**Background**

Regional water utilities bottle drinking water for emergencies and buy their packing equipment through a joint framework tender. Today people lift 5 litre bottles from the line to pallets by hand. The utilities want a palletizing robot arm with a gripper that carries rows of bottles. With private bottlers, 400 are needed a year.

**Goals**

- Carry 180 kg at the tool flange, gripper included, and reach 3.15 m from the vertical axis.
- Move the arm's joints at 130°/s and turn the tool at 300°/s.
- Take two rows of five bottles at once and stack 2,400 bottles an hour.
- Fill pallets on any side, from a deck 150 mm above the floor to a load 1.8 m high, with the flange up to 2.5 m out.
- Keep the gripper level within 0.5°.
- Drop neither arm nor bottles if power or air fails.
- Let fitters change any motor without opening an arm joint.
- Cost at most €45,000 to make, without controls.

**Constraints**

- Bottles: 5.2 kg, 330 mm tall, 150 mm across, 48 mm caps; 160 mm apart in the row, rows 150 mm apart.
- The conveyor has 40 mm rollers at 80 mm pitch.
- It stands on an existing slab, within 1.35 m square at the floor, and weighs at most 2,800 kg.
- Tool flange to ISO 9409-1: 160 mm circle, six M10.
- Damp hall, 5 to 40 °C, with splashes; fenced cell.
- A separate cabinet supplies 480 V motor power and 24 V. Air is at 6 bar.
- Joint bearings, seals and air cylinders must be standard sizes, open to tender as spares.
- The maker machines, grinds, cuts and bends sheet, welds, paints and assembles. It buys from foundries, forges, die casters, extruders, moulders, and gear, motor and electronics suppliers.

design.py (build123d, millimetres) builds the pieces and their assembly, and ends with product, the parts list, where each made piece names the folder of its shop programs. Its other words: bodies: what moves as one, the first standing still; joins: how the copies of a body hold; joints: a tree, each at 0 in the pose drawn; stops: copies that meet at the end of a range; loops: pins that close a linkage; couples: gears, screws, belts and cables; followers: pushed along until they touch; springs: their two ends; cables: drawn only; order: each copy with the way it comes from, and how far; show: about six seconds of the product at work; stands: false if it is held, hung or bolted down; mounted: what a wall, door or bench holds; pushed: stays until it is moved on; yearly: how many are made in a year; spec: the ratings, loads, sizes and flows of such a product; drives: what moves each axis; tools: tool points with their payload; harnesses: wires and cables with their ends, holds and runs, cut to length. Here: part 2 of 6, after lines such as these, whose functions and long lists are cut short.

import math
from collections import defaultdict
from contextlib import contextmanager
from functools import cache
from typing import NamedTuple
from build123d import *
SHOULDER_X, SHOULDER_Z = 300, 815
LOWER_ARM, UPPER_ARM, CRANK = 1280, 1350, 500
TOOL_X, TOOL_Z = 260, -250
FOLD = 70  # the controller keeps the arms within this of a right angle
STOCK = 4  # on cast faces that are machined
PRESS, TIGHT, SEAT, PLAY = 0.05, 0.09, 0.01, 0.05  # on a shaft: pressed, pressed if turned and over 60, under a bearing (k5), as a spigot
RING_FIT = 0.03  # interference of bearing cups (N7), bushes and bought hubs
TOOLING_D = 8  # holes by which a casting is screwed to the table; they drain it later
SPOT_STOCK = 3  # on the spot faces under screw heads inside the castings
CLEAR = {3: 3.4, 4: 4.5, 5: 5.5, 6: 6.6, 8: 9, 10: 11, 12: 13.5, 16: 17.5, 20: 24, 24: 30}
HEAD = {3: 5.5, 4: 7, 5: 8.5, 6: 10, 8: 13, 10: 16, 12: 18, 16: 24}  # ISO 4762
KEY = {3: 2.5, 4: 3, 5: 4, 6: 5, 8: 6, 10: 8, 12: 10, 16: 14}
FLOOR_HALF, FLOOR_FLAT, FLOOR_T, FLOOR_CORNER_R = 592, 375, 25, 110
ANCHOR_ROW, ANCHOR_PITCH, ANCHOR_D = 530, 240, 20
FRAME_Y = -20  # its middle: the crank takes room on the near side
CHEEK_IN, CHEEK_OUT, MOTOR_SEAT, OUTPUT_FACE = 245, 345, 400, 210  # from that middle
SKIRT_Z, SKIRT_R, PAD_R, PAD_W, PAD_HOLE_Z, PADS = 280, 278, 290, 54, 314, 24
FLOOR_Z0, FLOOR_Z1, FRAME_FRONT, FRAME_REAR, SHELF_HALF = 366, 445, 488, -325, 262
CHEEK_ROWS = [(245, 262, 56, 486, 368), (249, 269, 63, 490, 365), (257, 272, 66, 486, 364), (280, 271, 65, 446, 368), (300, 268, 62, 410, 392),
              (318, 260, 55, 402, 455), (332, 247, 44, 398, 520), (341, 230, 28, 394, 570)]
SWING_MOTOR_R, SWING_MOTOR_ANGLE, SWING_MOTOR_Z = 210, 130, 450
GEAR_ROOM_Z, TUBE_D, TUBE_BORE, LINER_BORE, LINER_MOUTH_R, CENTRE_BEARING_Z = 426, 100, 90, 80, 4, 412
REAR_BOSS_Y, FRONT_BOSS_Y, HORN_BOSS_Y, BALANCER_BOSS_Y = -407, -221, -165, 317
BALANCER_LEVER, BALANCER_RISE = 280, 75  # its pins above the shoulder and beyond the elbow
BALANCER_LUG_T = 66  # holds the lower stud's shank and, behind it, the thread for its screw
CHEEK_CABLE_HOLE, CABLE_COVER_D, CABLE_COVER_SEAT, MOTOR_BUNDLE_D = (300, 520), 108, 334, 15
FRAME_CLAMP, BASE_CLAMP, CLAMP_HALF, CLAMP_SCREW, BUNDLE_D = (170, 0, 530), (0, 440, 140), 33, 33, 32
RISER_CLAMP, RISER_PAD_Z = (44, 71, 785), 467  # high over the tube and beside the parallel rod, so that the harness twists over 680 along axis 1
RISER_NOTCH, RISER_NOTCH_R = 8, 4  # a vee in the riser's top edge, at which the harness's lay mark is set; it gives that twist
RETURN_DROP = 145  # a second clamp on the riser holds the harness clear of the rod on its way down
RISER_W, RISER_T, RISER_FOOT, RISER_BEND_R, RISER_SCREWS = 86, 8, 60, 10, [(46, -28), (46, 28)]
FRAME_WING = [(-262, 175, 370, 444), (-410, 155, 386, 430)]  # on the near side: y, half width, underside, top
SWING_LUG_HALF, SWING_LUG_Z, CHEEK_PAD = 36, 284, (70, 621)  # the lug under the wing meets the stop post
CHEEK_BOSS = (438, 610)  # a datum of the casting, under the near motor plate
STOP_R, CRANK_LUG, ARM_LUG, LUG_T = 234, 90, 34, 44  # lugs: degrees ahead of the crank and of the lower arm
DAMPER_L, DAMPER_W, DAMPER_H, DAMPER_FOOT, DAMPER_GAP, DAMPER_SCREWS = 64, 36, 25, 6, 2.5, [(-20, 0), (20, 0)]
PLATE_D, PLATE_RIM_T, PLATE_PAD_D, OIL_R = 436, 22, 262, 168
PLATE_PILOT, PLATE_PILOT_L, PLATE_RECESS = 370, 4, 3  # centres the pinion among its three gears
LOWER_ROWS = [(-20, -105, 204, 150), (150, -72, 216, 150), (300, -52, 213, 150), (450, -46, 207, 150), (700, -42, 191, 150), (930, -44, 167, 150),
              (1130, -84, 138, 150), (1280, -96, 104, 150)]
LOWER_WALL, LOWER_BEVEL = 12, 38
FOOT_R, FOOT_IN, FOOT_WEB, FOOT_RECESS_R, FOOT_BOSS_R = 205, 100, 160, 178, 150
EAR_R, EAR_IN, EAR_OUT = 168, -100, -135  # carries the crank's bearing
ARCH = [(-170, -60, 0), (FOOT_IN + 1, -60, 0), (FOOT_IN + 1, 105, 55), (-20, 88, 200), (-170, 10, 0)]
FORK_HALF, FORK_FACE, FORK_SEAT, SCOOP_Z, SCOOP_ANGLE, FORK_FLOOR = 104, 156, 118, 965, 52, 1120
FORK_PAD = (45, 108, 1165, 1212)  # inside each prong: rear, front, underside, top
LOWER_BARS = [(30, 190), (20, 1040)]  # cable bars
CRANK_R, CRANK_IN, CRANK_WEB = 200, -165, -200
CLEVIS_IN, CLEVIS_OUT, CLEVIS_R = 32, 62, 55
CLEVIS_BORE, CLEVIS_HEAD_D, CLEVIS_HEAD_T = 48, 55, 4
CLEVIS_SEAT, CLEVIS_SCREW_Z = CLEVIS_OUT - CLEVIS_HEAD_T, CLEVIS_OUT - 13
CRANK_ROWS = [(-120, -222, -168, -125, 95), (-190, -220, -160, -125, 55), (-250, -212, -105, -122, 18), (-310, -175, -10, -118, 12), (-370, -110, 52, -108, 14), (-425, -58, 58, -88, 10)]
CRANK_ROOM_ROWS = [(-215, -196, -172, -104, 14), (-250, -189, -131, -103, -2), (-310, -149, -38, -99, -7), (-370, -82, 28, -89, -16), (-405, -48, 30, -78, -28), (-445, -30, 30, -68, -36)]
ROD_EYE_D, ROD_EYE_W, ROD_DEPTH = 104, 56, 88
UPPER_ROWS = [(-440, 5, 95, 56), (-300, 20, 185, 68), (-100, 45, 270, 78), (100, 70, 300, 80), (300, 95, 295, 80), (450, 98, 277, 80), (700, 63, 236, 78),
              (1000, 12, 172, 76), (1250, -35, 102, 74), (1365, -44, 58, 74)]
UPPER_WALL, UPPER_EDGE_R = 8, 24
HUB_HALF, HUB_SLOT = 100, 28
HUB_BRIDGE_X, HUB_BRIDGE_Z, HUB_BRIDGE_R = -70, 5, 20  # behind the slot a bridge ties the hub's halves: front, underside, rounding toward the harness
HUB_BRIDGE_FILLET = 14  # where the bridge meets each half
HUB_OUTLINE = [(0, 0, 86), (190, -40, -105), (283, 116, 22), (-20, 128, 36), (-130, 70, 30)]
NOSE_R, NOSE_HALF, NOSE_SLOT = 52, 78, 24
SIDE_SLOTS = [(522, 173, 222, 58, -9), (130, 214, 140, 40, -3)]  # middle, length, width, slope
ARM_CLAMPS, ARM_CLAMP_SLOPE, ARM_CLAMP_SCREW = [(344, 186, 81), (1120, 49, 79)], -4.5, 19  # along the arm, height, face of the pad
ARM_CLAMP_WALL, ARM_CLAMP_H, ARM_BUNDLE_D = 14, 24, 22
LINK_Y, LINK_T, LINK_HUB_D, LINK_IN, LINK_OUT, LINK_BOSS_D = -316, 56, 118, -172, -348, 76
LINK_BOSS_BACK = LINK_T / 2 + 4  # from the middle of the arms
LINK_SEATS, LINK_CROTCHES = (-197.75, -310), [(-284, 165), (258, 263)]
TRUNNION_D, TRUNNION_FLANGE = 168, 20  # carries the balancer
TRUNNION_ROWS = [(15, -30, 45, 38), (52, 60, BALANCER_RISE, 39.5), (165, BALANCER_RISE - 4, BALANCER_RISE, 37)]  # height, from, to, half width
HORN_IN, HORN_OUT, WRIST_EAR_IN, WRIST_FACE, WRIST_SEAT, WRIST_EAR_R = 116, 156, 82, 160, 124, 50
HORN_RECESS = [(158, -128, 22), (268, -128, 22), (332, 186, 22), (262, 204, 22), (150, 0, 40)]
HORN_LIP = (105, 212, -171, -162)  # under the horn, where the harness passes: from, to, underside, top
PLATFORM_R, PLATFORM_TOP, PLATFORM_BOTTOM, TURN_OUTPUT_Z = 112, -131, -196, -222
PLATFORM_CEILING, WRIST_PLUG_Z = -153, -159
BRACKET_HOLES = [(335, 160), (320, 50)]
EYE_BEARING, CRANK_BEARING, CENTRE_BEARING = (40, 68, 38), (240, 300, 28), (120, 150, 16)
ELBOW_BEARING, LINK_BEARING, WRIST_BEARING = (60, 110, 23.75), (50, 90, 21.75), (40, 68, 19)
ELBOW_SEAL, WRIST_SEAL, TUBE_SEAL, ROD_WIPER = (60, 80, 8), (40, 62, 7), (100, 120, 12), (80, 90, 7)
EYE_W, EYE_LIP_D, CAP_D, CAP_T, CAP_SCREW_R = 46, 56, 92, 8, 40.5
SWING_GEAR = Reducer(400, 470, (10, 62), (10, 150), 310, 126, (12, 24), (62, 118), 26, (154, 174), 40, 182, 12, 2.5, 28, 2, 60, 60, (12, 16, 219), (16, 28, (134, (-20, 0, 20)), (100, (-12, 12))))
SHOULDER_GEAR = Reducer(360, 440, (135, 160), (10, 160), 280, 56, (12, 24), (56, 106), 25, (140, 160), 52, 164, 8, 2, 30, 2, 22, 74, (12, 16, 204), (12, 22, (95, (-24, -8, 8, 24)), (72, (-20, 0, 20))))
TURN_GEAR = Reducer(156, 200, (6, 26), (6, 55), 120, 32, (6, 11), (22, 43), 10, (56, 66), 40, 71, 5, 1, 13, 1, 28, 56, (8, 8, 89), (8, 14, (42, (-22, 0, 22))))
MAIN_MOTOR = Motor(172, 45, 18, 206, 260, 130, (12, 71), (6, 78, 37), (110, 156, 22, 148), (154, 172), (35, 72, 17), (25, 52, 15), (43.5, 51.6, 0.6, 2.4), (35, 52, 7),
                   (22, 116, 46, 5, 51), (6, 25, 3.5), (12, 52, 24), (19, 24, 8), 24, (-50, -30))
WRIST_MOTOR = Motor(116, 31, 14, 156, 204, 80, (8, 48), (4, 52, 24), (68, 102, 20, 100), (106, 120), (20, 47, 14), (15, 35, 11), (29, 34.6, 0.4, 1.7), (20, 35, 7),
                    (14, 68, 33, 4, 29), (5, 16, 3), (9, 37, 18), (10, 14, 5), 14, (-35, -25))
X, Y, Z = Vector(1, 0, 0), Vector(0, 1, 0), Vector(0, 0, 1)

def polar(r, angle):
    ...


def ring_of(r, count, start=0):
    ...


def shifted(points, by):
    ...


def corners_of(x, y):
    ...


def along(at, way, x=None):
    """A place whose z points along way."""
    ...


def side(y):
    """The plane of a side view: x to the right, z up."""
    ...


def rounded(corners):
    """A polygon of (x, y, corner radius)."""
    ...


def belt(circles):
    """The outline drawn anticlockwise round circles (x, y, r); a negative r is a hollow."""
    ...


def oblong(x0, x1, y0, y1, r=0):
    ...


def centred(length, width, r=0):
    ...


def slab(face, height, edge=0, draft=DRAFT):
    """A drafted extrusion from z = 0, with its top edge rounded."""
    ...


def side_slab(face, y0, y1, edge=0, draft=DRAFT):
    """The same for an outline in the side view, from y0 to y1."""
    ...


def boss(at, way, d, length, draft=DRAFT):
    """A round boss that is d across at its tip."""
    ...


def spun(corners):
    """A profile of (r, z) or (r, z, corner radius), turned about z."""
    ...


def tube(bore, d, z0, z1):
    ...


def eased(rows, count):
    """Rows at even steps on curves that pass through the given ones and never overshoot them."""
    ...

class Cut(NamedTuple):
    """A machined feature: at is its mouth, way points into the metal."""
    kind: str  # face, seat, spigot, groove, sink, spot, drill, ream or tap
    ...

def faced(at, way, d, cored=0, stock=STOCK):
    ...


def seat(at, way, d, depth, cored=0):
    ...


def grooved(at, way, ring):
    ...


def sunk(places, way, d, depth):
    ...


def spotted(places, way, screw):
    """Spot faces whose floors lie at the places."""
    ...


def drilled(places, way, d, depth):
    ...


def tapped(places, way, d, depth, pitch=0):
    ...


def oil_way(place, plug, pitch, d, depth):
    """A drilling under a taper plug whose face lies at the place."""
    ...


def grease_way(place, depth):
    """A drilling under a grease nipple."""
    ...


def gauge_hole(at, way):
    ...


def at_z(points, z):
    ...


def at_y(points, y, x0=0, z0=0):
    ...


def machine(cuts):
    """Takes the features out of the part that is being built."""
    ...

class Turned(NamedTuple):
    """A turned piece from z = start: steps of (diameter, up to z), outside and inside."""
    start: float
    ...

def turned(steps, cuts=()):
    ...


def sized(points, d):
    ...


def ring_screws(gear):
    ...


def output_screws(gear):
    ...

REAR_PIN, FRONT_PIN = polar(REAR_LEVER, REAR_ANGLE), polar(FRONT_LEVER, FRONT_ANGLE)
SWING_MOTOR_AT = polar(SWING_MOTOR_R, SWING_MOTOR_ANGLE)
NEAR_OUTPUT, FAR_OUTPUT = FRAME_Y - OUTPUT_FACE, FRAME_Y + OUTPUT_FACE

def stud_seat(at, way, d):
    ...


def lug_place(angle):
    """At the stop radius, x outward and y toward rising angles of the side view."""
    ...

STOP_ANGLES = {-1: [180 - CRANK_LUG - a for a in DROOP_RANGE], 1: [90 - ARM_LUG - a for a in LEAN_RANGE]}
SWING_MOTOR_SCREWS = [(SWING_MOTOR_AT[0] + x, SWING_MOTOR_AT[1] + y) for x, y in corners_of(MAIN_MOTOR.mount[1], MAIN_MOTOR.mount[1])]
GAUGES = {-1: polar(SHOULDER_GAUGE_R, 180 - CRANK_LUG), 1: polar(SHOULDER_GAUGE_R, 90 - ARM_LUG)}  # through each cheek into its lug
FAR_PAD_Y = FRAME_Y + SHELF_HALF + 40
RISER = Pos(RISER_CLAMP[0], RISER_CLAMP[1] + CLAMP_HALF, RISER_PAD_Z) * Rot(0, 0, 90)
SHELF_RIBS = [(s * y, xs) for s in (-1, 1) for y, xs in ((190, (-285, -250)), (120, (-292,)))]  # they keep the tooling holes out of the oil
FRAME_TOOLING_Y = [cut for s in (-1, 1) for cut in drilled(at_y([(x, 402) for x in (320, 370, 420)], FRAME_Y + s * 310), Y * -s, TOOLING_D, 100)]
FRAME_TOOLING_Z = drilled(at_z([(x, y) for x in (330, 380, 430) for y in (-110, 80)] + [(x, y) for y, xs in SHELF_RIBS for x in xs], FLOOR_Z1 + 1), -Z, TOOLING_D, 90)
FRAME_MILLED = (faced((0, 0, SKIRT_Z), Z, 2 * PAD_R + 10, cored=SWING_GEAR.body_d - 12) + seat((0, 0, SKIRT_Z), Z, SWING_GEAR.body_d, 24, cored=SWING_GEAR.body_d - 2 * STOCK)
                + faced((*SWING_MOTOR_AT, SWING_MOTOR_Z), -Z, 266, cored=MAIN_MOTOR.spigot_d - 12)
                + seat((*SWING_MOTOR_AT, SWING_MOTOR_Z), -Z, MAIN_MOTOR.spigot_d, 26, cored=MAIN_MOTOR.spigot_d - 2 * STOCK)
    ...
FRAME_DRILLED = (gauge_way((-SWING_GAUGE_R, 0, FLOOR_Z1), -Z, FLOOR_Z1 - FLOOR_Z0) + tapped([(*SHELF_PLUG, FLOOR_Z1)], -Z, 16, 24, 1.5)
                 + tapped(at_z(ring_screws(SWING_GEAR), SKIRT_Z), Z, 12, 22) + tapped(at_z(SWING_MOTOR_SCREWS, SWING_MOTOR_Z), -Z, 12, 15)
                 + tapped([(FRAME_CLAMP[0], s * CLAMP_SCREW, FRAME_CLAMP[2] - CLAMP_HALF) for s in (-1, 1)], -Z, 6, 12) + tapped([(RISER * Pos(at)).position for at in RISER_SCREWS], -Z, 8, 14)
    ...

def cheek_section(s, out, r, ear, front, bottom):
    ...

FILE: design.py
@cache
def frame_casting():
    with BuildPart() as casting:
        floor = [(FRAME_REAR, FRAME_Y - SHELF_HALF + 8, 40), (FRAME_FRONT - 6, FRAME_Y - SHELF_HALF + 8, 16), (FRAME_FRONT + 14, FRAME_Y, 900),
                 (FRAME_FRONT - 6, FRAME_Y + SHELF_HALF - 8, 16), (80, FRAME_Y + SHELF_HALF - 8, 40), (20, FRAME_Y + SHELF_HALF + 34, 40), (FRAME_REAR, FRAME_Y + SHELF_HALF + 34, 40)]
        extrude(Pos(0, 0, FLOOR_Z0) * rounded(floor), FLOOR_Z1 - FLOOR_Z0)
        fillet(casting.edges().filter_by(Plane.XY), 12)
        with BuildSketch(Plane.XY.offset(SKIRT_Z - STOCK)):  # skirt with its pads for extra stops
            RegularPolygon(SKIRT_R, PADS, major_radius=False, rotation=7.5)
            with PolarLocations(PAD_R - 15, PADS, 7.5):
                Rectangle(30, PAD_W)
        extrude(amount=FLOOR_Z0 - SKIRT_Z + STOCK + 6)
        add(spun([(SKIRT_R - 12, SKIRT_Z - STOCK - 1), (PAD_R + 10, SKIRT_Z - STOCK - 1), (PAD_R + 10, SKIRT_Z - STOCK + 2.5)]), mode=Mode.SUBTRACT)  # draft
        add(boss((*SWING_MOTOR_AT, FLOOR_Z0 + 20), Z, 256, SWING_MOTOR_Z + STOCK - FLOOR_Z0 - 20, 0) & Pos(*SWING_MOTOR_AT) * slab(oblong(-96, 96, -96, 96), 500, draft=0))
        for s in (-1, 1):
            inner = FRAME_Y + s * CHEEK_IN
            loft([cheek_section(s, *row) for row in CHEEK_ROWS], ruled=True)
            add(boss((SHOULDER_X, FRAME_Y + s * (CHEEK_OUT - 20), SHOULDER_Z), Y * s, SHOULDER_GEAR.flange_d + 2, 20 + STOCK, 8))
            add(boss(at_y([CHEEK_CABLE_HOLE], FRAME_Y + s * 305)[0], Y * s, CABLE_COVER_D + 2, CABLE_COVER_SEAT + 2 - 305, 8))
            haunch = [(inner + s * 10, FLOOR_Z1 - 10, 0), (inner - s * 95, FLOOR_Z1 - 10, 0), (inner - s * 60, FLOOR_Z1 + 8, 40), (inner - s * 22, 570, 200), (inner + s * 10, 625, 0)]
            blend = Plane.YZ.offset(60) * slab(rounded(haunch), FRAME_FRONT - 68, draft=0)
            add(blend)
            for outline, height in ((belt([(446, 625, 14), (372, 425, 14)]), 12), (Pos(*CHEEK_CABLE_HOLE) * Face(Wire.make_circle(52)), 6)):  # a rib under the stop, a rim round the cable hole
                add(Pos(0, -s * height) * blend & side_slab(outline, inner + s * 5, inner - s * 120, draft=0))
            for angle, way, reach in zip(STOP_ANGLES[s], (1, -1), (40, 62)):
                face = way * (LUG_T / 2 + DAMPER_H + DAMPER_GAP)
                stop = rounded([(-29, face, 3), (31, face, 3), (8, face + way * 62, 14), (-38, face + way * 62, 14)])
                add(side_slab(Pos(SHOULDER_X, SHOULDER_Z) * lug_place(angle) * stop, inner + s * 12, inner - s * reach, draft=0))
        add(side_slab(oblong(-305, 25, FLOOR_Z0 + 3, 418, 5), FAR_PAD_Y - 50, FAR_PAD_Y))  # pad for a fork-lift pocket
        loft([side(y) * oblong(-half, half, z0, z1, 6) for y, half, z0, z1 in FRAME_WING])
        add(side_slab(oblong(-SWING_LUG_HALF, SWING_LUG_HALF, SWING_LUG_Z, FLOOR_Z0 + 40, 10), 8 - SKIRT_R, FRAME_WING[1][0]))
        add(side_slab(Pos(*CHEEK_PAD) * centred(36, 60, 8), FRAME_Y - 320, FRAME_Y - CHEEK_OUT + 1, draft=7))
        add(Pos(FRAME_CLAMP[0], 0, FLOOR_Z1 - 1) * slab(oblong(-17, 17, -46, 46, 6), FRAME_CLAMP[2] - CLAMP_HALF - FLOOR_Z1 + 1))
        add(RISER * Pos(0, 0, FLOOR_Z1 - 1 - RISER_PAD_Z) * slab(oblong(RISER_T, RISER_FOOT + 14, -RISER_W / 2, RISER_W / 2, 6), RISER_PAD_Z - FLOOR_Z1 + 1))
        add(boss(at_y([CHEEK_BOSS], FRAME_Y - 312)[0], -Y, 30, CHEEK_OUT + STOCK - 312, 8))
        add(boss((SHOULDER_X + REAR_PIN[0], -320, SHOULDER_Z + REAR_PIN[1]), -Y, 72, -320 - REAR_BOSS_Y + STOCK, 7))
        lug = belt([*[(SHOULDER_X + x, SHOULDER_Z + BALANCER_LEVER + 12, 36) for x in (14, -14)], (SHOULDER_X - 70, SHOULDER_Z + 215, 22), (SHOULDER_X + 30, SHOULDER_Z + 215, 22)])
        add(side_slab(lug, BALANCER_BOSS_Y - BALANCER_LUG_T, BALANCER_BOSS_Y + STOCK, 6))
        add(oil_room(), mode=Mode.SUBTRACT)
        add(dry_rooms(), mode=Mode.SUBTRACT)
    return casting.part


@cache
def oil_room():
    """The gear room of axis 1, and the hollow shelf that opens into it."""
    r = SWING_GEAR.body_d / 2
    with BuildPart() as room:
        add(spun([(0, SKIRT_Z - 10), (r - STOCK, SKIRT_Z - 10), (r - STOCK, SKIRT_Z + 20), (r + 4, SKIRT_Z + 22), (r + 4, SKIRT_Z + 40), (SKIRT_R - 24, SKIRT_Z + 40, 10), (SKIRT_R - 24, FLOOR_Z0 - 14, 6),
                  (r + 16, FLOOR_Z0 + 4), (r + 14, GEAR_ROOM_Z, 10), (TUBE_D / 2 + 3, GEAR_ROOM_Z), (TUBE_D / 2 + 3, FLOOR_Z1 + 5), (0, FLOOR_Z1 + 5)]))
        for y0, y1 in ((-238, -20), (20, 234)):
            extrude(Pos(0, 0, FLOOR_Z0 + 16) * oblong(FRAME_REAR + 20, -20, y0, y1, 30), GEAR_ROOM_Z - FLOOR_Z0 - 17)
        add([brick(FRAME_REAR, xs[-1] + 13, y - 13, y + 13, FLOOR_Z0, FLOOR_Z1, 10) for y, xs in SHELF_RIBS], mode=Mode.SUBTRACT)
        add([pin(26, GEAR_ROOM_Z - 5, FLOOR_Z1, x, y) for x, y in SWING_MOTOR_SCREWS], mode=Mode.SUBTRACT)  # the motor's holes stay blind
        add(tube(TUBE_D + 6, CENTRE_BEARING[1] + 26, CENTRE_BEARING_Z, FLOOR_Z1), mode=Mode.SUBTRACT)  # boss for the centre gear's bearing
        add(boss((*SWING_MOTOR_AT, FLOOR_Z0 + 18), Z, MAIN_MOTOR.spigot_d - 2 * STOCK, 90, 0))
    return room.part


@cache
def dry_rooms():
    with BuildPart() as room:
        r = SWING_GEAR.body_d / 2
        add(Pos(0, FRAME_Y, FLOOR_Z0 - 1) * slab(oblong(PAD_R + 3, FRAME_FRONT - 26, -215, 215, 30), GEAR_ROOM_Z - FLOOR_Z0, 12))  # pocket under the trough
        add(Pos(0, FRAME_Y, FLOOR_Z0 + 22) * slab(oblong(150, PAD_R + 50, -190, 190, 10) - Face(Wire.make_circle(r + 38)).moved(Pos(0, -FRAME_Y)), GEAR_ROOM_Z - FLOOR_Z0 - 23, draft=0))
        for s in (-1, 1):
            r = SHOULDER_GEAR.body_d / 2
            add(along((SHOULDER_X, FRAME_Y + s * CHEEK_OUT, SHOULDER_Z), Y * -s) * spun([(0, -30), (r - STOCK - 1, -30), (r - STOCK, 24), (r + 5, 26), (r + 5, 42),
                                                                                     (r + 58, 42, 10), (r + 64, 87, 10), (r + 6, 87), (r + 12, 101), (r + 12, 104), (0, 104)]))
            foot = [(222, 388, 12), (276, 388, 12), (300, 460, 60), (310, 540, 30), (300, 615, 12), (258, 615, 12), (242, 565, 60), (208, 455, 20)]  # the cheek is hollow
            add(Plane.YZ.offset(100) * slab(rounded([(FRAME_Y + s * out, z, edge) for out, z, edge in foot]), 285, draft=0))
            toe = [(223, 392, 12), (256, 392, 12), (272, 470, 60), (284, 603, 8), (257, 603, 8), (243, 565, 60), (210, 455, 20)]
            add(Plane.YZ.offset(380) * slab(rounded([(FRAME_Y + s * out, z, edge) for out, z, edge in toe]), 72, draft=0))
            add(side_slab(oblong(24, 110, 394, 500, 15), FRAME_Y + s * 257, FRAME_Y + s * 279, draft=0))
            back = [(30, 470, 20), (150, 470, 0), (150, 1036, 0), *([(-50, 1022, 20), (-50, 905, 40), (28, 740, 100)] if s < 0 else [(140, 900, 0), (56, 800, 0)])]
            add(side_slab(rounded(back if s < 0 else back[:2] + back[3:]), FRAME_Y + s * 261, FRAME_Y + s * 300, draft=0))
            add(boss((CHEEK_CABLE_HOLE[0], FRAME_Y + s * 170, CHEEK_CABLE_HOLE[1]), Y * s, 58, 200))
            pocket = along((SHOULDER_X + 292, FRAME_Y + s * 305, SHOULDER_Z + 66), (-0.97, 0, -0.22), Y)  # lifting pocket
            add(pocket * slab(oblong(-25, 25, -31, 31, 18), 48, 8))
        add(pin(SWING_GEAR.body_d + 56, SKIRT_Z, GEAR_ROOM_Z + 12), mode=Mode.SUBTRACT)  # the wall round the oil
    return room.part


def make_frame():
    with BuildPart() as frame:
        add(frame_casting())
        machine(FRAME_TOOLING_Y + FRAME_TOOLING_Z + FRAME_MILLED + FRAME_DRILLED)
    return frame.part


RETURN_CLAMP = (RISER_CLAMP[0] + 2 * CLAMP_SCREW, RISER_CLAMP[1], RISER_CLAMP[2] - RETURN_DROP)
RISER_H = RISER_CLAMP[2] - RISER_PAD_Z + 15
RISER_CUTS = tapped([(0, RISER_CLAMP[0] - x + s * CLAMP_SCREW, z - RISER_PAD_Z) for x, _, z in (RISER_CLAMP, RETURN_CLAMP) for s in (-1, 1)], X, 6, RISER_T + 2)


def riser_corners():
    """The corners of the upright, its notch and its ear: across, height, radius."""
    half, ear = RISER_W / 2, RISER_H - RETURN_DROP
    tip = -half - 2 * CLAMP_SCREW
    notch = sized([(RISER_NOTCH, RISER_H), (0, RISER_H - RISER_NOTCH), (-RISER_NOTCH, RISER_H)], RISER_NOTCH_R)
    return [(half, RISER_H, RISER_T), *notch, *sized([(-half, RISER_H), (-half, ear), (tip, ear), (tip, ear - 30), (-half, ear - 30)], RISER_T)]


def make_harness_riser():
    section = [(RISER_FOOT, 0, 0), (RISER_FOOT, RISER_T, 0), (RISER_T, RISER_T, RISER_BEND_R), (RISER_T, RISER_FOOT, 0), (0, RISER_FOOT, 0), (0, 0, RISER_T + RISER_BEND_R)]
    with BuildPart() as riser:
        extrude(side(RISER_W / 2) * rounded(section), RISER_W)
        fillet(riser.edges().filter_by(Axis.Z).group_by(Axis.X)[-1], RISER_T)
        extrude(Plane.YZ * rounded([*riser_corners(), (-RISER_W / 2, RISER_FOOT, 0), (RISER_W / 2, RISER_FOOT, 0)]), RISER_T)
        machine(RISER_CUTS + drilled(at_z(RISER_SCREWS, 0), Z, CLEAR[8], RISER_T))
    return riser.part


PLATE_T = MOTOR_SEAT - OUTPUT_FACE - SHOULDER_GEAR.flange[1]
PLATE_SCREW_Z = 10
OIL_HOLES = [(0, OIL_R), (0, -OIL_R)]
MOTOR_PLATE_TOOLING = drilled(at_z(OIL_HOLES, PLATE_T), -Z, TOOLING_D, PLATE_T)
MOTOR_PLATE_MILLED = (faced((0, 0, -PLATE_PILOT_L), Z, PLATE_PILOT + 18, cored=350) + [Cut("spigot", Vector(0, 0, -PLATE_PILOT_L), Z, PLATE_PILOT - PLAY, PLATE_PILOT_L, cored=PLATE_D + 6)]
                      + grooved((0, 0, 0), Z, "Plate") + faced((0, 0, PLATE_T), -Z, PLATE_PAD_D + 8, cored=MAIN_MOTOR.spigot_d - 12)
                      + seat((0, 0, PLATE_T), -Z, MAIN_MOTOR.spigot_d, PLATE_T - 1, cored=MAIN_MOTOR.spigot_d - 2 * STOCK - 2)
                      + sunk(at_z(ring_screws(SHOULDER_GEAR), PLATE_T), -Z, 32, PLATE_T - PLATE_SCREW_Z)
                      + tapped(at_z(corners_of(MAIN_MOTOR.mount[1], MAIN_MOTOR.mount[1]), PLATE_T), -Z, 12, 15))
MOTOR_PLATE_DRILLED = drilled(at_z(ring_screws(SHOULDER_GEAR), PLATE_SCREW_Z), -Z, CLEAR[12], PLATE_SCREW_Z + 1) + tapped(at_z(OIL_HOLES, PLATE_T - 3), -Z, 16, PLATE_T, 1.5)
PLUG_SEATS = [cut for at in at_z(OIL_HOLES, PLATE_T - 3) for cut in faced(at, -Z, 34, stock=SPOT_STOCK)]  # for the sealing rings


@cache
def motor_plate_casting():
    r, pilot, bore = PLATE_D / 2, PLATE_PILOT / 2, MAIN_MOTOR.spigot_d / 2 - STOCK
    with BuildPart() as casting:
        add(spun([(bore - 1, PLATE_RECESS), (pilot - 8, PLATE_RECESS), (pilot - 7, -PLATE_PILOT_L - STOCK), (pilot + STOCK, -PLATE_PILOT_L - STOCK), (pilot + STOCK + 1, -STOCK), (r - 0.4, -STOCK),
                  (r, PLATE_RECESS), (r - 1, PLATE_RIM_T, 5), (PLATE_PAD_D / 2 + 2, PLATE_T - 5), (PLATE_PAD_D / 2, PLATE_T + STOCK), (bore, PLATE_T + STOCK)]))
        add([boss((x, y, 15), Z, 29, PLATE_T - 18 + SPOT_STOCK, 10) for x, y in OIL_HOLES])
    return casting.part


def make_motor_plate():
    with BuildPart() as motor_plate:
        add(motor_plate_casting())
        machine(MOTOR_PLATE_MILLED + PLUG_SEATS + MOTOR_PLATE_DRILLED)
    return motor_plate.part


# ================================================================ Lower arm
def damper_seats(angle, y):
    """Both faces of a lug, with x along the radius."""
    return [side(y).location * lug_place(angle) * along((0, s * LUG_T / 2, 0), Y * s) for s in (-1, 1)]


def damper_holes(seats):
    return [cut for place in seats for cut in tapped([(place * Pos(x, y)).position for x, y in DAMPER_SCREWS], -place.z_axis.direction, 6, 12)]


def lug(angle, y0, y1):
    return side_slab(lug_place(angle) * oblong(-48, DAMPER_L / 2 + 2, -LUG_T / 2, LUG_T / 2, 4), y0, y1, 3, draft=0)


ARM_LUG_Y, CRANK_LUG_Y = FAR_OUTPUT + 31, NEAR_OUTPUT - 31
ARM_DAMPERS, CRANK_DAMPERS = damper_seats(90 - ARM_LUG, ARM_LUG_Y - DAMPER_W / 2), damper_seats(180 - CRANK_LUG, CRANK_LUG_Y + DAMPER_W / 2)
# On the lower arm's back: crank and upper arm meet them within a degree past FOLD, before any casting meets another
FOLD_DAMPERS = [Rot(0, FOLD, 0) * along((-330, -70, 16 + DAMPER_H), -Z, Y), Pos(0, 0, LOWER_ARM) * Rot(0, -FOLD, 0) * Pos(-260, 0, 20) * Rot(0, -7, 0) * along((0, 0, -DAMPER_H), Z, Y)]
ELBOW_NIPPLES = [Pos(0, s * (FORK_FACE - 10), LOWER_ARM + r) for s, r in ((-1, 64.7), (1, 84.7))]
TRUNNION_SCREWS = [polar(70, a) for a in (-45, 0, 45, 135, 180, 225)]
LOWER_ARM_TOOLING = [cut for s in (-1, 1) for cut in drilled(at_y(LOWER_BARS, s * 170), Y * -s, TOOLING_D, 80)]
FOOT_TOOLING = drilled(at_y([polar(FOOT_R - 15, a) for a in (210, 270, 330)], FOOT_IN), Y, TOOLING_D, 82)
LOWER_ARM_MILLED = (faced((0, FAR_OUTPUT + 5, 0), -Y, 2 * FOOT_BOSS_R + 10, cored=76) + seat((0, FAR_OUTPUT + 5, 0), -Y, SHOULDER_GEAR.output_d, 5, cored=80)
                    + spotted(at_y(output_screws(SHOULDER_GEAR), FOOT_WEB), Y, 12)
                    + faced((0, EAR_OUT, 0), Y, 2 * EAR_R + 8, cored=CRANK_BEARING[1] - 20) + seat((0, EAR_OUT, 0), Y, CRANK_BEARING[1], CRANK_BEARING[2] + 1, cored=CRANK_BEARING[1] - 18)  # this ring floats
                    + [cut for s in (-1, 1) for cut in faced((0, s * FORK_FACE, LOWER_ARM), Y * -s, 180, cored=66)
                       + seat((0, s * FORK_FACE, LOWER_ARM), Y * -s, ELBOW_BEARING[1] - RING_FIT, FORK_FACE - FORK_SEAT, cored=68)
                       + seat((0, s * FORK_SEAT, LOWER_ARM), Y * -s, ELBOW_SEAL[1], FORK_SEAT - FORK_HALF + 1, cored=68)])
LOWER_ARM_DRILLED = (drilled(at_y(output_screws(SHOULDER_GEAR), FAR_OUTPUT), -Y, CLEAR[12], FAR_OUTPUT - FOOT_WEB + 1) + tapped(at_y(TRUNNION_SCREWS, FORK_FACE, 0, LOWER_ARM), -Y, 12, 24)
                     + damper_holes(ARM_DAMPERS + FOLD_DAMPERS) + gauge_hole(at_y([GAUGES[1]], ARM_LUG_Y)[0], -Y) + [cut for nipple in ELBOW_NIPPLES for cut in grease_way(nipple, 32)])


LOWER_STATIONS = eased(LOWER_ROWS, 27)


def lower_arm_section(z, rear, front, half, wall=0):
    bevel = min(LOWER_BEVEL - 0.6 * wall, (front - rear) / 5)
    rear, front, half = rear + wall, front - wall, half - wall
    near = [(rear + 5, bevel - half, bevel / 2), (rear + 5 + bevel, -half, bevel / 2), (front - 9 - bevel, -half, bevel / 2), (front - 9, bevel - half, bevel / 2)]
    return Pos(0, 0, z) * rounded([(rear, 0, 0), *near, (front, 0, 0), *[(x, -y, r) for x, y, r in near[::-1]]])


def fork_gap(grow=0):
    """The room for the upper arm: a slot across the head, scooped out toward the front."""
    half = FORK_HALF + grow
    slot = Plane.YZ.offset(-200) * slab(rounded([(-half, FORK_FLOOR - grow, 30), (half, FORK_FLOOR - grow, 30), (half, 1500, 0), (-half, 1500, 0)]), 500, draft=0)
    scoop = Plane.YZ.offset(-300) * slab(rounded([(1 - half, -grow, 85), (half - 1, -grow, 85), (half - 1, 250, 0), (1 - half, 250, 0)]), 400, draft=0)
    return [slot, Pos(165, 0, SCOOP_Z) * Rot(0, SCOOP_ANGLE, 0) * scoop]

@cache
def lower_arm_casting():
    _, rear, front, half = LOWER_ROWS[-1]
    with BuildPart() as room:
        loft([lower_arm_section(*row, LOWER_WALL) for row in LOWER_STATIONS[:-2]])
        for gap in fork_gap(LOWER_WALL):
            add(gap, mode=Mode.SUBTRACT)
        extrude(Pos(0, 0, FORK_FLOOR - 70) * oblong(-45, 50, -60, 60, 25), 90)  # the harness leaves here
        add(side_slab(oblong(-150, 250, -100, 290), -122, -160, draft=0), mode=Mode.SUBTRACT)  # the wall behind the dish
    with BuildPart() as casting:
        loft([lower_arm_section(*row) for row in LOWER_STATIONS])
        crown = lower_arm_section(0, rear, front, half) & oblong((rear + front) / 2, 300, -200, 200)
        revolve(Pos(0, 0, LOWER_ARM) * crown.face(), Axis(((rear + front) / 2, 0, LOWER_ARM), -Y), 180)
        for gap in fork_gap():
            add(gap, mode=Mode.SUBTRACT)
        add([place * Pos(0, 0, -50) * slab(centred(DAMPER_L + 8, DAMPER_W + 8, 6), 50, draft=0) for place in FOLD_DAMPERS])
        add([side_slab(oblong(*FORK_PAD, 12), s * (FORK_HALF + 1), s * (FORK_HALF - 3), draft=30) for s in (-1, 1)])
        add(along((-35, -88, 924), -X) * slab(centred(36, 60, 6), 10, 2))  # pad for a calibration tool
        add(room.part, mode=Mode.SUBTRACT)
        extrude(Plane.YZ.offset(-250) * rounded(ARCH), 500, mode=Mode.SUBTRACT)
        add(boss((0, EAR_IN - 1, 0), Y, 226, FOOT_IN - EAR_IN + 1, 0), mode=Mode.SUBTRACT)  # a straight way to the reducer's screws
        add(along((0, EAR_OUT - 3, 0), -Y) * spun([(0, 0), (215, 0), (262, 16), (0, 16)]), mode=Mode.SUBTRACT)  # dish that clears the crank
        add(along((0, EAR_IN, 0), -Y) * spun([(0, 0), (EAR_R + 1, 0, 5), (EAR_R, EAR_IN - EAR_OUT + STOCK), (0, EAR_IN - EAR_OUT + STOCK)]))
        add(along((0, 0, 0), Y) * spun([(0, FOOT_IN), (FOOT_R + 1, FOOT_IN, 8), (FOOT_R, 158, 14), (FOOT_BOSS_R + 30, 178, 10), (FOOT_BOSS_R + 1, 180), (FOOT_BOSS_R, FAR_OUTPUT + 5 + STOCK), (0, FAR_OUTPUT + 5 + STOCK)]))
        add(along((0, 0, 0), Y) * spun([(0, FOOT_IN - 12), (FOOT_RECESS_R, FOOT_IN - 12), (FOOT_RECESS_R - 4, 140, 12), (120, FOOT_WEB - SPOT_STOCK, 12), (40, FOOT_WEB - SPOT_STOCK), (40, 220), (0, 220)]), mode=Mode.SUBTRACT)
        add([side_slab(Rot(0, 0, a) * oblong(48, FOOT_RECESS_R + 6, -9, 9), FOOT_WEB + 4, FOOT_IN + 22, 4) for a in (60, 180, 300)])
        add(boss((0, EAR_IN + 1, 0), -Y, CRANK_BEARING[1] - 18, 60, 0), mode=Mode.SUBTRACT)
        add(lug(90 - ARM_LUG, 138, ARM_LUG_Y))
        add([boss((0, 110, LOWER_ARM), Y, 168, FORK_FACE + STOCK - 110), boss((0, -135, LOWER_ARM), -Y, 128, FORK_FACE + STOCK - 135)])
        add(boss((0, -200, LOWER_ARM), Y, 70, 400, 0), mode=Mode.SUBTRACT)
    return casting.part


def make_lower_arm():
    with BuildPart() as arm:
        add(lower_arm_casting())
        machine(LOWER_ARM_TOOLING + FOOT_TOOLING + LOWER_ARM_MILLED + LOWER_ARM_DRILLED)
    return arm.part


# ================================================================ Crank and parallel rod
def clevis_cuts():
    return [cut for s in (-1, 1) for cut in faced((-CRANK, s * CLEVIS_OUT, 0), Y * -s, 96) + sunk([(-CRANK, s * CLEVIS_OUT, 0)], Y * -s, CLEVIS_HEAD_D + 1, CLEVIS_HEAD_T)]


def clevis_bores():
    """The seats of pin and sleeve, which are bored in one pass through both ears."""
    return [cut for s in (-1, 1) for cut in seat((-CRANK, s * CLEVIS_SEAT, 0), Y * -s, CLEVIS_BORE, CLEVIS_SEAT - CLEVIS_IN + 1)]


def rod_room(s):
    """Where the parallel rod lies when the arms are folded all the way."""
    return side_slab(Pos(-CRANK, 0) * Rot(0, 0, s * (90 - FOLD)) * oblong(0, 220, -ROD_DEPTH / 2, ROD_DEPTH / 2), 1.5 - CLEVIS_IN, CLEVIS_IN - 1.5, draft=0)


def clevis(outline):
    """Two ears with a pad round the pin."""
    return [solid for s in (-1, 1) for solid in (side_slab(outline, s * CLEVIS_IN, s * (CLEVIS_OUT - 2), 6), boss((-CRANK, s * (CLEVIS_OUT - 8), 0), Y * s, 84, 8 + STOCK))]


CRANK_TOOLING = drilled(at_y([polar(166, a) for a in range(-125, 126, 50)], NEAR_OUTPUT + 4), Y, TOOLING_D, 42)
CRANK_MILLED = (faced((0, NEAR_OUTPUT - 5, 0), Y, 2 * FOOT_BOSS_R + 10, cored=76) + seat((0, NEAR_OUTPUT - 5, 0), Y, SHOULDER_GEAR.output_d, 5, cored=80)
                + faced((0, EAR_OUT + CRANK_BEARING[2], 0), -Y, 262, cored=206) + faced((0, CRANK_WEB, 0), -Y, 212, cored=76)
                + [Cut("spigot", Vector(0, EAR_OUT + CRANK_BEARING[2], 0), -Y, CRANK_BEARING[0] + RING_FIT, CRANK_BEARING[2], cored=262)] + clevis_cuts())
CRANK_DRILLED = (drilled(at_y(output_screws(SHOULDER_GEAR), NEAR_OUTPUT), Y, CLEAR[12], CRANK_WEB - NEAR_OUTPUT + 1)
                 + damper_holes(CRANK_DAMPERS) + gauge_hole(at_y([GAUGES[-1]], CRANK_LUG_Y)[0], Y))


@cache
def crank_casting():
    hub = EAR_OUT + CRANK_BEARING[2] + STOCK
    with BuildPart() as casting:
        loft([Plane.YZ.offset(x) * oblong(y0, y1, z0, z1, 18) for x, y0, y1, z0, z1 in eased(CRANK_ROWS, 17)])
        add(along((0, 0, 0), Y) * spun([(41, NEAR_OUTPUT - 5 - STOCK), (FOOT_BOSS_R, NEAR_OUTPUT - 5 - STOCK), (FOOT_BOSS_R + 1, NEAR_OUTPUT + 4), (CRANK_R - 1, NEAR_OUTPUT + 4, 8), (CRANK_R, CRANK_WEB),
                                        (CRANK_R - 1, CRANK_IN, 6), (180, CRANK_IN, 5), (177, CRANK_IN - 22, 6), (130, CRANK_IN - 22, 8), (126, hub), (109, hub), (107, CRANK_WEB + STOCK),
                                        (40.2, CRANK_WEB + STOCK), (40, CRANK_WEB)]))
        add(clevis(belt([(-CRANK, 0, CLEVIS_R), (-385, -48, 56)])))
        add(boss((-CRANK, -CLEVIS_IN, 0), Y, ROD_EYE_D + 24, 2 * CLEVIS_IN, 0), mode=Mode.SUBTRACT)
        loft([Plane.YZ.offset(x) * oblong(y0, y1, z0, z1, 8) for x, y0, y1, z0, z1 in CRANK_ROOM_ROWS], ruled=True, mode=Mode.SUBTRACT)
        add(rod_room(1), mode=Mode.SUBTRACT)
        add(boss((-262, -148, -135), Z, 40, 50, 0), mode=Mode.SUBTRACT)  # the core's second print
        add(lug(180 - CRANK_LUG, CRANK_IN - 8, CRANK_LUG_Y))
    return casting.part


def make_crank():
    with BuildPart() as crank:
        add(crank_casting())
        machine(CRANK_TOOLING + CRANK_MILLED + clevis_bores() + CRANK_DRILLED)
    return crank.part


ROD_SEAT = (ROD_EYE_W + EYE_BEARING[2]) / 2
PARALLEL_ROD_TOOLING = drilled(at_y([(0, 200), (0, LOWER_ARM - 200)], -ROD_EYE_W / 2), Y, TOOLING_D, ROD_EYE_W)
PARALLEL_ROD_MILLED = [cut for z in (0, LOWER_ARM) for cut in faced((0, -ROD_EYE_W / 2, z), Y, ROD_EYE_D + 30) + faced((0, ROD_EYE_W / 2, z), -Y, ROD_EYE_D + 30)
                       + seat((0, -ROD_EYE_W / 2, z), Y, EYE_BEARING[1] - RING_FIT, ROD_SEAT, cored=EYE_LIP_D)]


@cache
def parallel_rod_casting():
    outline = rounded([(-ROD_DEPTH / 2 + 9, 0, 0), (ROD_DEPTH / 2 - 9, 0, 0), (ROD_DEPTH / 2, LOWER_ARM / 2, 9000), (ROD_DEPTH / 2 - 9, LOWER_ARM, 0),
                       (-ROD_DEPTH / 2 + 9, LOWER_ARM, 0), (-ROD_DEPTH / 2, LOWER_ARM / 2, 9000)])
    with BuildPart() as casting:
        add(side_slab(outline, 0, -ROD_EYE_W / 2 + 1, 14, draft=6))
        for z in (0, LOWER_ARM):
            add(boss((0, 0, z), -Y, ROD_EYE_D, ROD_EYE_W / 2 + STOCK))
            add(boss((0, -ROD_EYE_W, z), Y, EYE_LIP_D, ROD_EYE_W), mode=Mode.SUBTRACT)
        mirror(about=Plane.XZ)
    return casting.part


def make_parallel_rod():
    with BuildPart() as rod:
        add(parallel_rod_casting())
        machine(PARALLEL_ROD_TOOLING + PARALLEL_ROD_MILLED)
    return rod.part


# ================================================================ Upper arm
ELBOW_PILOT, ELBOW_THREAD, WRIST_ROOT, WRIST_THREAD = 42, 36, 48, 27
ARM_CLAMP_SCREWS = ring_of(ARM_CLAMP_SCREW, 2, 90 + ARM_CLAMP_SLOPE)
ARM_CLAMP_HOLES = [cut for s in (-1, 1) for x, z, y in ARM_CLAMPS for cut in drilled(at_y(ARM_CLAMP_SCREWS, s * y, x, z), Y * -s, 8.4, ARM_CLAMP_WALL + 1)]
UPPER_ARM_MILLED = clevis_cuts() + [cut for s in (-1, 1) for cut in faced((0, s * HUB_HALF, 0), Y * -s, 140) + seat((0, s * HUB_HALF, 0), Y * -s, ELBOW_BEARING[0], ELBOW_PILOT)
                                    + faced((UPPER_ARM, s * NOSE_HALF, 0), Y * -s, 2 * NOSE_R + 8) + seat((UPPER_ARM, s * NOSE_HALF, 0), Y * -s, WRIST_BEARING[0], NOSE_HALF - WRIST_ROOT)]
UPPER_ARM_DRILLED = ([cut for s in (-1, 1) for cut in tapped([(UPPER_ARM, s * WRIST_ROOT, 0)], Y * -s, WRIST_THREAD, 29, 2)]
                     + [cut for s in (-1, 1) for cut in tapped([(0, s * (HUB_HALF - ELBOW_PILOT), 0)], Y * -s, ELBOW_THREAD, 35, 2)])


UPPER_STATIONS = eased(UPPER_ROWS, 37)


def upper_arm_section(x, bottom, top, half, wall=0):
    bottom, top, half, r = bottom + wall, top - wall, half - wall, UPPER_EDGE_R - wall
    return Plane.YZ.offset(x) * rounded([(0, bottom - 2, 0), (half, bottom + 1, r), (half, top - 1, r), (0, top + 2, 0), (-half, top - 1, r), (-half, bottom + 1, r)])


@cache
def upper_arm_casting():
    outlet = along((1288, 0, 38), (0.92, 0, 0.39), Y)
    with BuildPart() as casting:
        skin = loft([upper_arm_section(*row) for row in UPPER_STATIONS])
        add(Pos(-1, 0, 3) * skin & outlet * slab(oblong(-53, 53, -34, 34, 29), 190, draft=0))  # a rim round the harness's outlet
        add(clevis(belt([(-CRANK, 0, CLEVIS_R), (-395, 62, 52)])))
        add(boss((-CRANK, -CLEVIS_IN, 0), Y, ROD_EYE_D + 60, 2 * CLEVIS_IN, 0), mode=Mode.SUBTRACT)
        add(rod_room(-1), mode=Mode.SUBTRACT)
        hub = side_slab(belt(HUB_OUTLINE), HUB_HALF - 3, 3 - HUB_HALF, draft=0)
        add(hub.fillet(10, hub.edges().filter_by(Plane.XZ)))
        add(boss((UPPER_ARM, -NOSE_HALF - STOCK, 0), Y, 2 * NOSE_R, 2 * (NOSE_HALF + STOCK), 0))
        for s in (-1, 1):
            add(boss((0, s * (HUB_HALF - 6), 0), Y * s, 130, 6 + STOCK))
            x, z, length, width, slope = SIDE_SLOTS[0]
            add(side_slab(belt(sized(shifted(ring_of((length - width) / 2, 2, slope), (x, z)), width / 2 + 17)), s * 75, s * 83, 2, draft=30))  # the long slot's rim
        loft([upper_arm_section(*row, UPPER_WALL) for row in UPPER_STATIONS[2:-2]], mode=Mode.SUBTRACT)
        extrude(side(CLEVIS_IN - 1) * rounded([(-450, 20, 0), (-335, 30, 0), (-335, 145, 0), (-450, 70, 0)]), 2 * CLEVIS_IN - 2, mode=Mode.SUBTRACT)  # the core's print at the tail
        add([side_slab(belt(sized(shifted(ARM_CLAMP_SCREWS, (x, z)), 17)), s * (y - ARM_CLAMP_WALL), s * y, draft=5) for x, z, y in ARM_CLAMPS for s in (-1, 1)])
        inlet = rounded([(-140, -120, 0), (215, -120, 0), (215, 130, 0), (HUB_BRIDGE_X, 130, 0), (HUB_BRIDGE_X, HUB_BRIDGE_Z, HUB_BRIDGE_R), (-140, HUB_BRIDGE_Z, 0)])
        slot = side_slab(inlet, HUB_SLOT, -HUB_SLOT, draft=0)  # the harness comes in between the shafts
        roots = slot.edges().filter_by(Plane.XZ).filter_by_position(Axis.X, -130, 0)
        add(slot.fillet(HUB_BRIDGE_FILLET, roots), mode=Mode.SUBTRACT)
        extrude(outlet * oblong(-46, 46, -27, 27, 22), 190, mode=Mode.SUBTRACT)  # and leaves between the wrist's
        extrude(side(NOSE_SLOT) * rounded([(1240, -20, 0), (1290, -34, 20), (1310, -70, 0), (1420, -70, 0), (1420, 110, 0), (1240, 60, 0)]), 2 * NOSE_SLOT, mode=Mode.SUBTRACT)
        with BuildSketch(side(0)):
            for x, z, length, width, slope in SIDE_SLOTS:
                with Locations((x, z)):
                    SlotOverall(length, width, rotation=slope)
        extrude(amount=HUB_HALF, both=True, mode=Mode.SUBTRACT)
    return casting.part


def make_upper_arm():
    with BuildPart() as arm:
        add(upper_arm_casting())
        machine(ARM_CLAMP_HOLES + UPPER_ARM_MILLED + clevis_bores() + UPPER_ARM_DRILLED)
    return arm.part


# ================================================================ Link and balancer trunnion
LINK_TOOLING = drilled(at_y([(f * x, f * z) for x, z in (REAR_PIN, FRONT_PIN) for f in (0.25, 0.5, 0.75)], LINK_Y - LINK_BOSS_BACK), Y, TOOLING_D, 2 * LINK_BOSS_BACK)
LINK_MILLED = (faced((0, LINK_IN, 0), -Y, LINK_HUB_D + 6, cored=56) + seat((0, LINK_IN, 0), -Y, LINK_BEARING[1] - RING_FIT, LINK_IN - LINK_SEATS[0], cored=74)
               + faced((0, LINK_OUT, 0), Y, LINK_HUB_D + 12, cored=72) + seat((0, LINK_OUT, 0), Y, LINK_BEARING[1] - RING_FIT, LINK_SEATS[1] - LINK_OUT, cored=74)
               + stud_seat(at_y([REAR_PIN], REAR_BOSS_Y)[0], Y, LINK_BOSS_D) + stud_seat(at_y([FRONT_PIN], FRONT_BOSS_Y)[0], -Y, LINK_BOSS_D))
LINK_NIPPLE = along((0, -255, -60.8), -Z)  # between the two bearings
LINK_DRILLED = grease_way(LINK_NIPPLE, 25)


@cache
def link_casting():
    with BuildPart() as casting:
        for s in (-1, 1):
            for ends in ([(0, 0, 38), (*REAR_PIN, 24)], [(0, 0, 38), (*FRONT_PIN, 24)], [(*REAR_PIN, 16), (*FRONT_PIN, 16)]):
                add(side_slab(belt(ends), LINK_Y, LINK_Y + s * LINK_T / 2, 8, draft=3))
            add([boss((x, LINK_Y, z), Y * s, 46, LINK_T / 2 - 2, 5) for x, z in LINK_CROTCHES])
        for (x, z), d, near, far in (((0, 0), LINK_HUB_D, LINK_OUT - STOCK, LINK_IN + STOCK), (REAR_PIN, LINK_BOSS_D, REAR_BOSS_Y - STOCK, LINK_Y + LINK_BOSS_BACK),
                                     (FRONT_PIN, LINK_BOSS_D, LINK_Y - LINK_BOSS_BACK, FRONT_BOSS_Y + STOCK)):
            add(along((x, 0, z), Y) * spun([(0, near), (d / 2, near), (d / 2 + 3, LINK_Y), (d / 2, far), (0, far)]))
        add(link_core(), mode=Mode.SUBTRACT)
    return casting.part


def link_core():
    return along((0, 0, 0), Y) * spun([(0, LINK_OUT - 40), (38, LINK_OUT - 40), (40, LINK_Y), (37, LINK_IN + 40), (0, LINK_IN + 40)])


def make_link():
    with BuildPart() as link:
        add(link_casting())
        machine(LINK_TOOLING + LINK_MILLED + LINK_DRILLED)
    return link.part


TRUNNION_L = BALANCER_BOSS_Y - FORK_FACE
TRUNNION_MILLED = (faced((0, 0, -3), Z, TRUNNION_D + 8) + [Cut("spigot", Vector(0, 0, -3), Z, ELBOW_BEARING[1] - 2 * PLAY, 3, cored=TRUNNION_D + 8)]
                   + seat((0, 0, -3), Z, 86, 6) + stud_seat((0, BALANCER_RISE, TRUNNION_L), -Z, 84))
TRUNNION_DRILLED = drilled(at_z(TRUNNION_SCREWS, 0), Z, CLEAR[12], TRUNNION_FLANGE + 1)


@cache
def trunnion_casting():
    with BuildPart() as casting:
        add(boss((0, 0, -3 - STOCK), Z, TRUNNION_D, TRUNNION_FLANGE + 3 + STOCK, 0))
        loft([Pos(0, 0, z) * belt([(0, y0, r), (0, y1, r)]) for z, y0, y1, r in TRUNNION_ROWS], ruled=True)
    return casting.part


def make_trunnion():
    with BuildPart() as trunnion:
        add(trunnion_casting())
        machine(TRUNNION_MILLED + TRUNNION_DRILLED)
    return trunnion.part


# ================================================================ Wrist
WRIST_MOTOR_SCREWS = [(TOOL_X + x, y) for x, y in corners_of(WRIST_MOTOR.mount[1], WRIST_MOTOR.mount[1])]
WRIST_BARS, WRIST_CORE = [(92, -92)], 48
HORN_CLIP = Pos(200, -HORN_IN, 12) * along((0, 0, 0), Y, at_y([polar(1, -35)], 0)[0]) * Pos(135, 0)
WRIST_PLUGS = [Pos(TOOL_X, 0) * Rot(0, 0, angle) * along((PLATFORM_R - 0.5, 0, WRIST_PLUG_Z), X) for angle in (0, 30)]  # oil in, and out by suction
WRIST_NIPPLES = [Rot(0, 85, 0) * along((0.8 - WRIST_EAR_R, s * (HORN_OUT - 12), 0), -X) for s in (-1, 1)]  # on top of each ear
WRIST_TOOLING_Y = [cut for s in (-1, 1) for cut in drilled(at_y(WRIST_BARS + [(175, -110)], s * WRIST_FACE), Y * -s, TOOLING_D, 46)]
WRIST_TOOLING_Z = drilled(at_z([(162, -90), (162, 90)], -138), -Z, TOOLING_D, 40)
WRIST_MILLED = (faced((TOOL_X, 0, PLATFORM_BOTTOM), Z, 2 * PLATFORM_R + 6, cored=TURN_GEAR.body_d - 12) + seat((TOOL_X, 0, PLATFORM_BOTTOM), Z, TURN_GEAR.body_d, 31, cored=TURN_GEAR.body_d - 2 * STOCK)
                + faced((TOOL_X, 0, PLATFORM_TOP), -Z, 172, cored=WRIST_MOTOR.spigot_d - 12) + seat((TOOL_X, 0, PLATFORM_TOP), -Z, WRIST_MOTOR.spigot_d, 24, cored=WRIST_MOTOR.spigot_d - 2 * STOCK)
                + [cut for s in (-1, 1) for cut in faced((0, s * WRIST_FACE, 0), Y * -s, 100, cored=WRIST_CORE) + seat((0, s * WRIST_FACE, 0), Y * -s, WRIST_BEARING[1] - RING_FIT, WRIST_FACE - WRIST_SEAT, cored=WRIST_CORE)
                   + seat((0, s * WRIST_SEAT, 0), Y * -s, WRIST_SEAL[1], WRIST_SEAL[2] + 2, cored=WRIST_CORE)]
                + stud_seat(at_y([FRONT_PIN], HORN_BOSS_Y)[0], Y, 92) + grooved((TOOL_X, 0, PLATFORM_BOTTOM), Z, "Platform"))
WRIST_DRILLED = (tapped([(TOOL_X + x, y, PLATFORM_BOTTOM) for x, y in ring_screws(TURN_GEAR)], Z, 8, 18) + [cut for plug in WRIST_PLUGS for cut in oil_way(plug, 10, 1, 8, 42)]
                 + tapped(at_z(WRIST_MOTOR_SCREWS, PLATFORM_TOP), -Z, 8, 13) + tapped(at_y(BRACKET_HOLES, -HORN_IN), -Y, 8, 14) + tapped([HORN_CLIP.position], -Y, 6, 12)
                 + gauge_hole((TOOL_X - PLATFORM_R, 0, PLATFORM_BOTTOM + 10), X) + [cut for nipple in WRIST_NIPPLES for cut in grease_way(nipple, 18)])


@cache
def wrist_casting():
    horn = belt([(0, 0, WRIST_EAR_R), (160, -105, 64), (225, -89, 80), (200, 12, 146), (*FRONT_PIN, 54), (92, 48, -38)])
    far = belt([(0, 0, WRIST_EAR_R), (160, -105, 64), (280, -144, 25)])
    with BuildPart() as casting:
        for outline, s in ((horn, -1), (far, 1)):
            add(side_slab(outline, s * HORN_IN, s * HORN_OUT, 8))
            add(along((0, 0, 0), Y * s) * spun([(0, WRIST_EAR_IN), (WRIST_EAR_R - 2, WRIST_EAR_IN, 4), (WRIST_EAR_R - 2, HORN_IN + 6), (44, WRIST_FACE + STOCK), (0, WRIST_FACE + STOCK)]))
        tip, root, under, top = HORN_LIP
        add(side_slab(rounded([(tip, under, 4), (root, under, 4), (root, top + 20, 0), (tip + 13, top + 20, 0), (tip + 13, top, 4), (tip, top, 4)]), -HORN_IN, 4 - HORN_OUT))
        add(side_slab(Pos(TOOL_X, PLATFORM_BOTTOM + 24) * centred(64, 44, 4), -95, 1 - HORN_IN))  # pad for a calibration tool
        add(boss((0, -200, 0), Y, WRIST_CORE, 400, 0), mode=Mode.SUBTRACT)
        add(side_slab(rounded(HORN_RECESS), -HORN_OUT - 1, 13 - HORN_OUT, draft=35), mode=Mode.SUBTRACT)
        add(along(at_y([FRONT_PIN], 0)[0], -Y) * spun([(0, HORN_IN - 16), (50, HORN_IN - 16, 6), (50, HORN_IN + 6), (46, STOCK - HORN_BOSS_Y), (0, STOCK - HORN_BOSS_Y)]))
        extrude(Pos(0, 0, -166) * rounded([(146, -HORN_IN - 10, 0), (285, -HORN_IN - 10, 0), (330, 0, 0), (285, HORN_IN + 10, 0), (146, HORN_IN + 10, 0)]), 26)
        add(Pos(TOOL_X, 0) * spun([(0, PLATFORM_BOTTOM - STOCK), (PLATFORM_R, PLATFORM_BOTTOM - STOCK), (PLATFORM_R, PLATFORM_TOP - 7, 8), (83, PLATFORM_TOP - 7), (82, PLATFORM_TOP + STOCK), (0, PLATFORM_TOP + STOCK)]))
        r, bore = TURN_GEAR.body_d / 2 - STOCK, WRIST_MOTOR.spigot_d / 2 - STOCK
        add(Pos(TOOL_X, 0) * spun([(0, -210), (r, -210), (r, PLATFORM_CEILING), (bore, PLATFORM_CEILING), (bore, -120), (0, -120)]), mode=Mode.SUBTRACT)
    return casting.part


def make_wrist_housing():
    with BuildPart() as wrist:
        add(wrist_casting())
        machine(WRIST_TOOLING_Y + WRIST_TOOLING_Z + WRIST_MILLED + WRIST_DRILLED)
    return wrist.part


# ================================================================ Standard parts
def hexagon(flats, z0, z1):
    return Solid.extrude(Pos(0, 0, z0) * rounded(sized(ring_of(flats / math.sqrt(3), 6), 0)), (0, 0, z1 - z0))


def pin(d, z0, z1, x=0, y=0):
    return boss((x, y, z0), Z, d, z1 - z0, 0)


def unit(solids, hollows=()):
    with BuildPart() as piece:
        add(list(solids))
        for hollow in hollows:
            add(hollow, mode=Mode.SUBTRACT)
    return piece.part


def brick(x0, x1, y0, y1, z0, z1, r=0):
    return Solid.extrude(Pos(0, 0, z0) * oblong(x0, x1, y0, y1, r), (0, 0, z1 - z0))


def make_screw(d, length):
    r = HEAD[d] / 2
    return unit([spun([(0, -length), (d / 2 - 0.6, -length), (d / 2, 0.6 - length), (d / 2, 0), (r, 0), (r, 0.9 * d), (0.88 * r, d), (0, d)])], [hexagon(KEY[d], 0.45 * d, d)])


def make_button_screw(d, length):  # ISO 7380
    head = [(0.875 * d, 0), (0.875 * d, d / 12), (0.6 * d, 0.42 * d, 0.66 * d), (0.35 * d, 0.55 * d), (0, 0.55 * d)]
    return unit([spun([(0, -length), (d / 2 - 0.6, -length), (d / 2, 0.6 - length), (d / 2, 0), *head])], [hexagon(d / 2 + 1, d / 6, d)])


def make_base_bolt():
    return unit([hexagon(36, 0, 15) & spun([(0, 0), (21, 0), (21, 12.7), (18, 15), (0, 15)]), pin(24, -110, 0)])


def make_ring(bore, d, width):
    return unit([tube(bore, d, 0, width)])


def make_dowel(d, length):
    return turned(Turned(0, [(d, length)]))


def make_bush(bore, d, width, over=RING_FIT):
    return make_ring(bore + 0.04, d + over, width)


def make_set_screw(d, length):
    return unit([pin(d, -length, 0)], [hexagon(d / 2, -d / 2, 0)])


def make_anchor():  # what is bonded into the concrete is left off
    return unit([pin(ANCHOR_D, -FLOOR_T, 28), pin(37, 0, 3), hexagon(30, 3, 21)])


def make_lock_nut(thread, d, width, _):
    return unit([tube(thread, d, 0, width)], [Rot(0, 0, a) * brick(d / 2 - 2.5, d, -3, 3, 0, width) for a in (0, 90, 180, 270)])


def make_seal(bore, d, width):
    return unit([spun([(d / 2, 0), (d / 2, width), (d / 2 - 1.5, width), (d / 2 - 1.5, 2), (bore / 2 + 3, 2), (bore / 2 + 3, width - 1), (bore / 2, width - 1), (bore / 2, width - 2), (bore / 2 + 1.5, 0)])])


def make_v_ring():
    r, outside, width = V_RING[0] / 2, V_RING[1] / 2, V_RING[2]
    return unit([spun([(r, 0), (outside, 0), (outside, 4), (r + 2, 4), (outside - 1, width), (outside - 2.5, width), (r, 4.5)])])


def make_o_ring(bore, cord):
    with BuildPart() as ring:
        Torus((bore + cord) / 2, cord / 2)
    return ring.part


def make_wave_washer(bore, d, sheet, height):
    edges = [Edge.make_spline([(*polar(size / 2, a), (height - sheet) / 2 * (1 + polar(1, 3 * a)[0])) for a in range(0, 360, 10)], periodic=True) for size in (bore, d)]
    with BuildPart() as washer:
        extrude(Face.make_surface_from_curves(*edges), sheet, Z)
    return washer.part


def make_key(width, length, _):
    with BuildPart() as key:
        with BuildSketch():
            SlotOverall(length, width)
        extrude(amount=width)
    return key.part


def make_ball_ring(size, outer, sealed=True):
    bore, d, width = size
    pitch, ball = (bore + d) / 4, 0.15 * (d - bore)
    track = spun([(pitch + x, width / 2 + z) for x, z in ring_of(ball + 0.03 * outer, 8, 22.5)])
    seals = [tube(2 * pitch - 1.3 * ball + 0.4, d - 1, z, z + 0.8) for z in (0.3, width - 1.1) if sealed]
    return unit([tube(2 * pitch + 1.3 * ball, d, 0, width), *seals], [track]) if outer else unit([tube(bore, 2 * pitch - 1.3 * ball, 0, width), track])


def make_roller_ring(outer):
    bore, d, width = EYE_BEARING
    if outer:
        return unit([tube(58, d, 0, width)], [tube(50, 61.06, z - 0.03, z + 11.03) for z in (6, 21)])
    return unit([tube(bore, 47.4, 0, width), tube(bore, 56, 1, 3), tube(bore, 56, width - 3, width - 1), *[pin(7, z, z + 11, x, y) for z in (6, 21) for x, y in ring_of(27, 12)]])


# widths of cone and cup, their corner radii, roller diameter and count, angles of raceway and rollers, apex, and from there to the rollers
TAPERS = {ELBOW_BEARING: (22, 19, 2, 1.5, 11.8, 19, 14.931, 13.126, -170.172, 187.151), LINK_BEARING: (20, 17, 1.5, 1.5, 9.4, 20, 15.996, 14.12, -127.99, 143.474),
          WRIST_BEARING: (19, 14.5, 1, 1, 6.6, 22, 13.856, 12.358, -114.304, 126.157)}
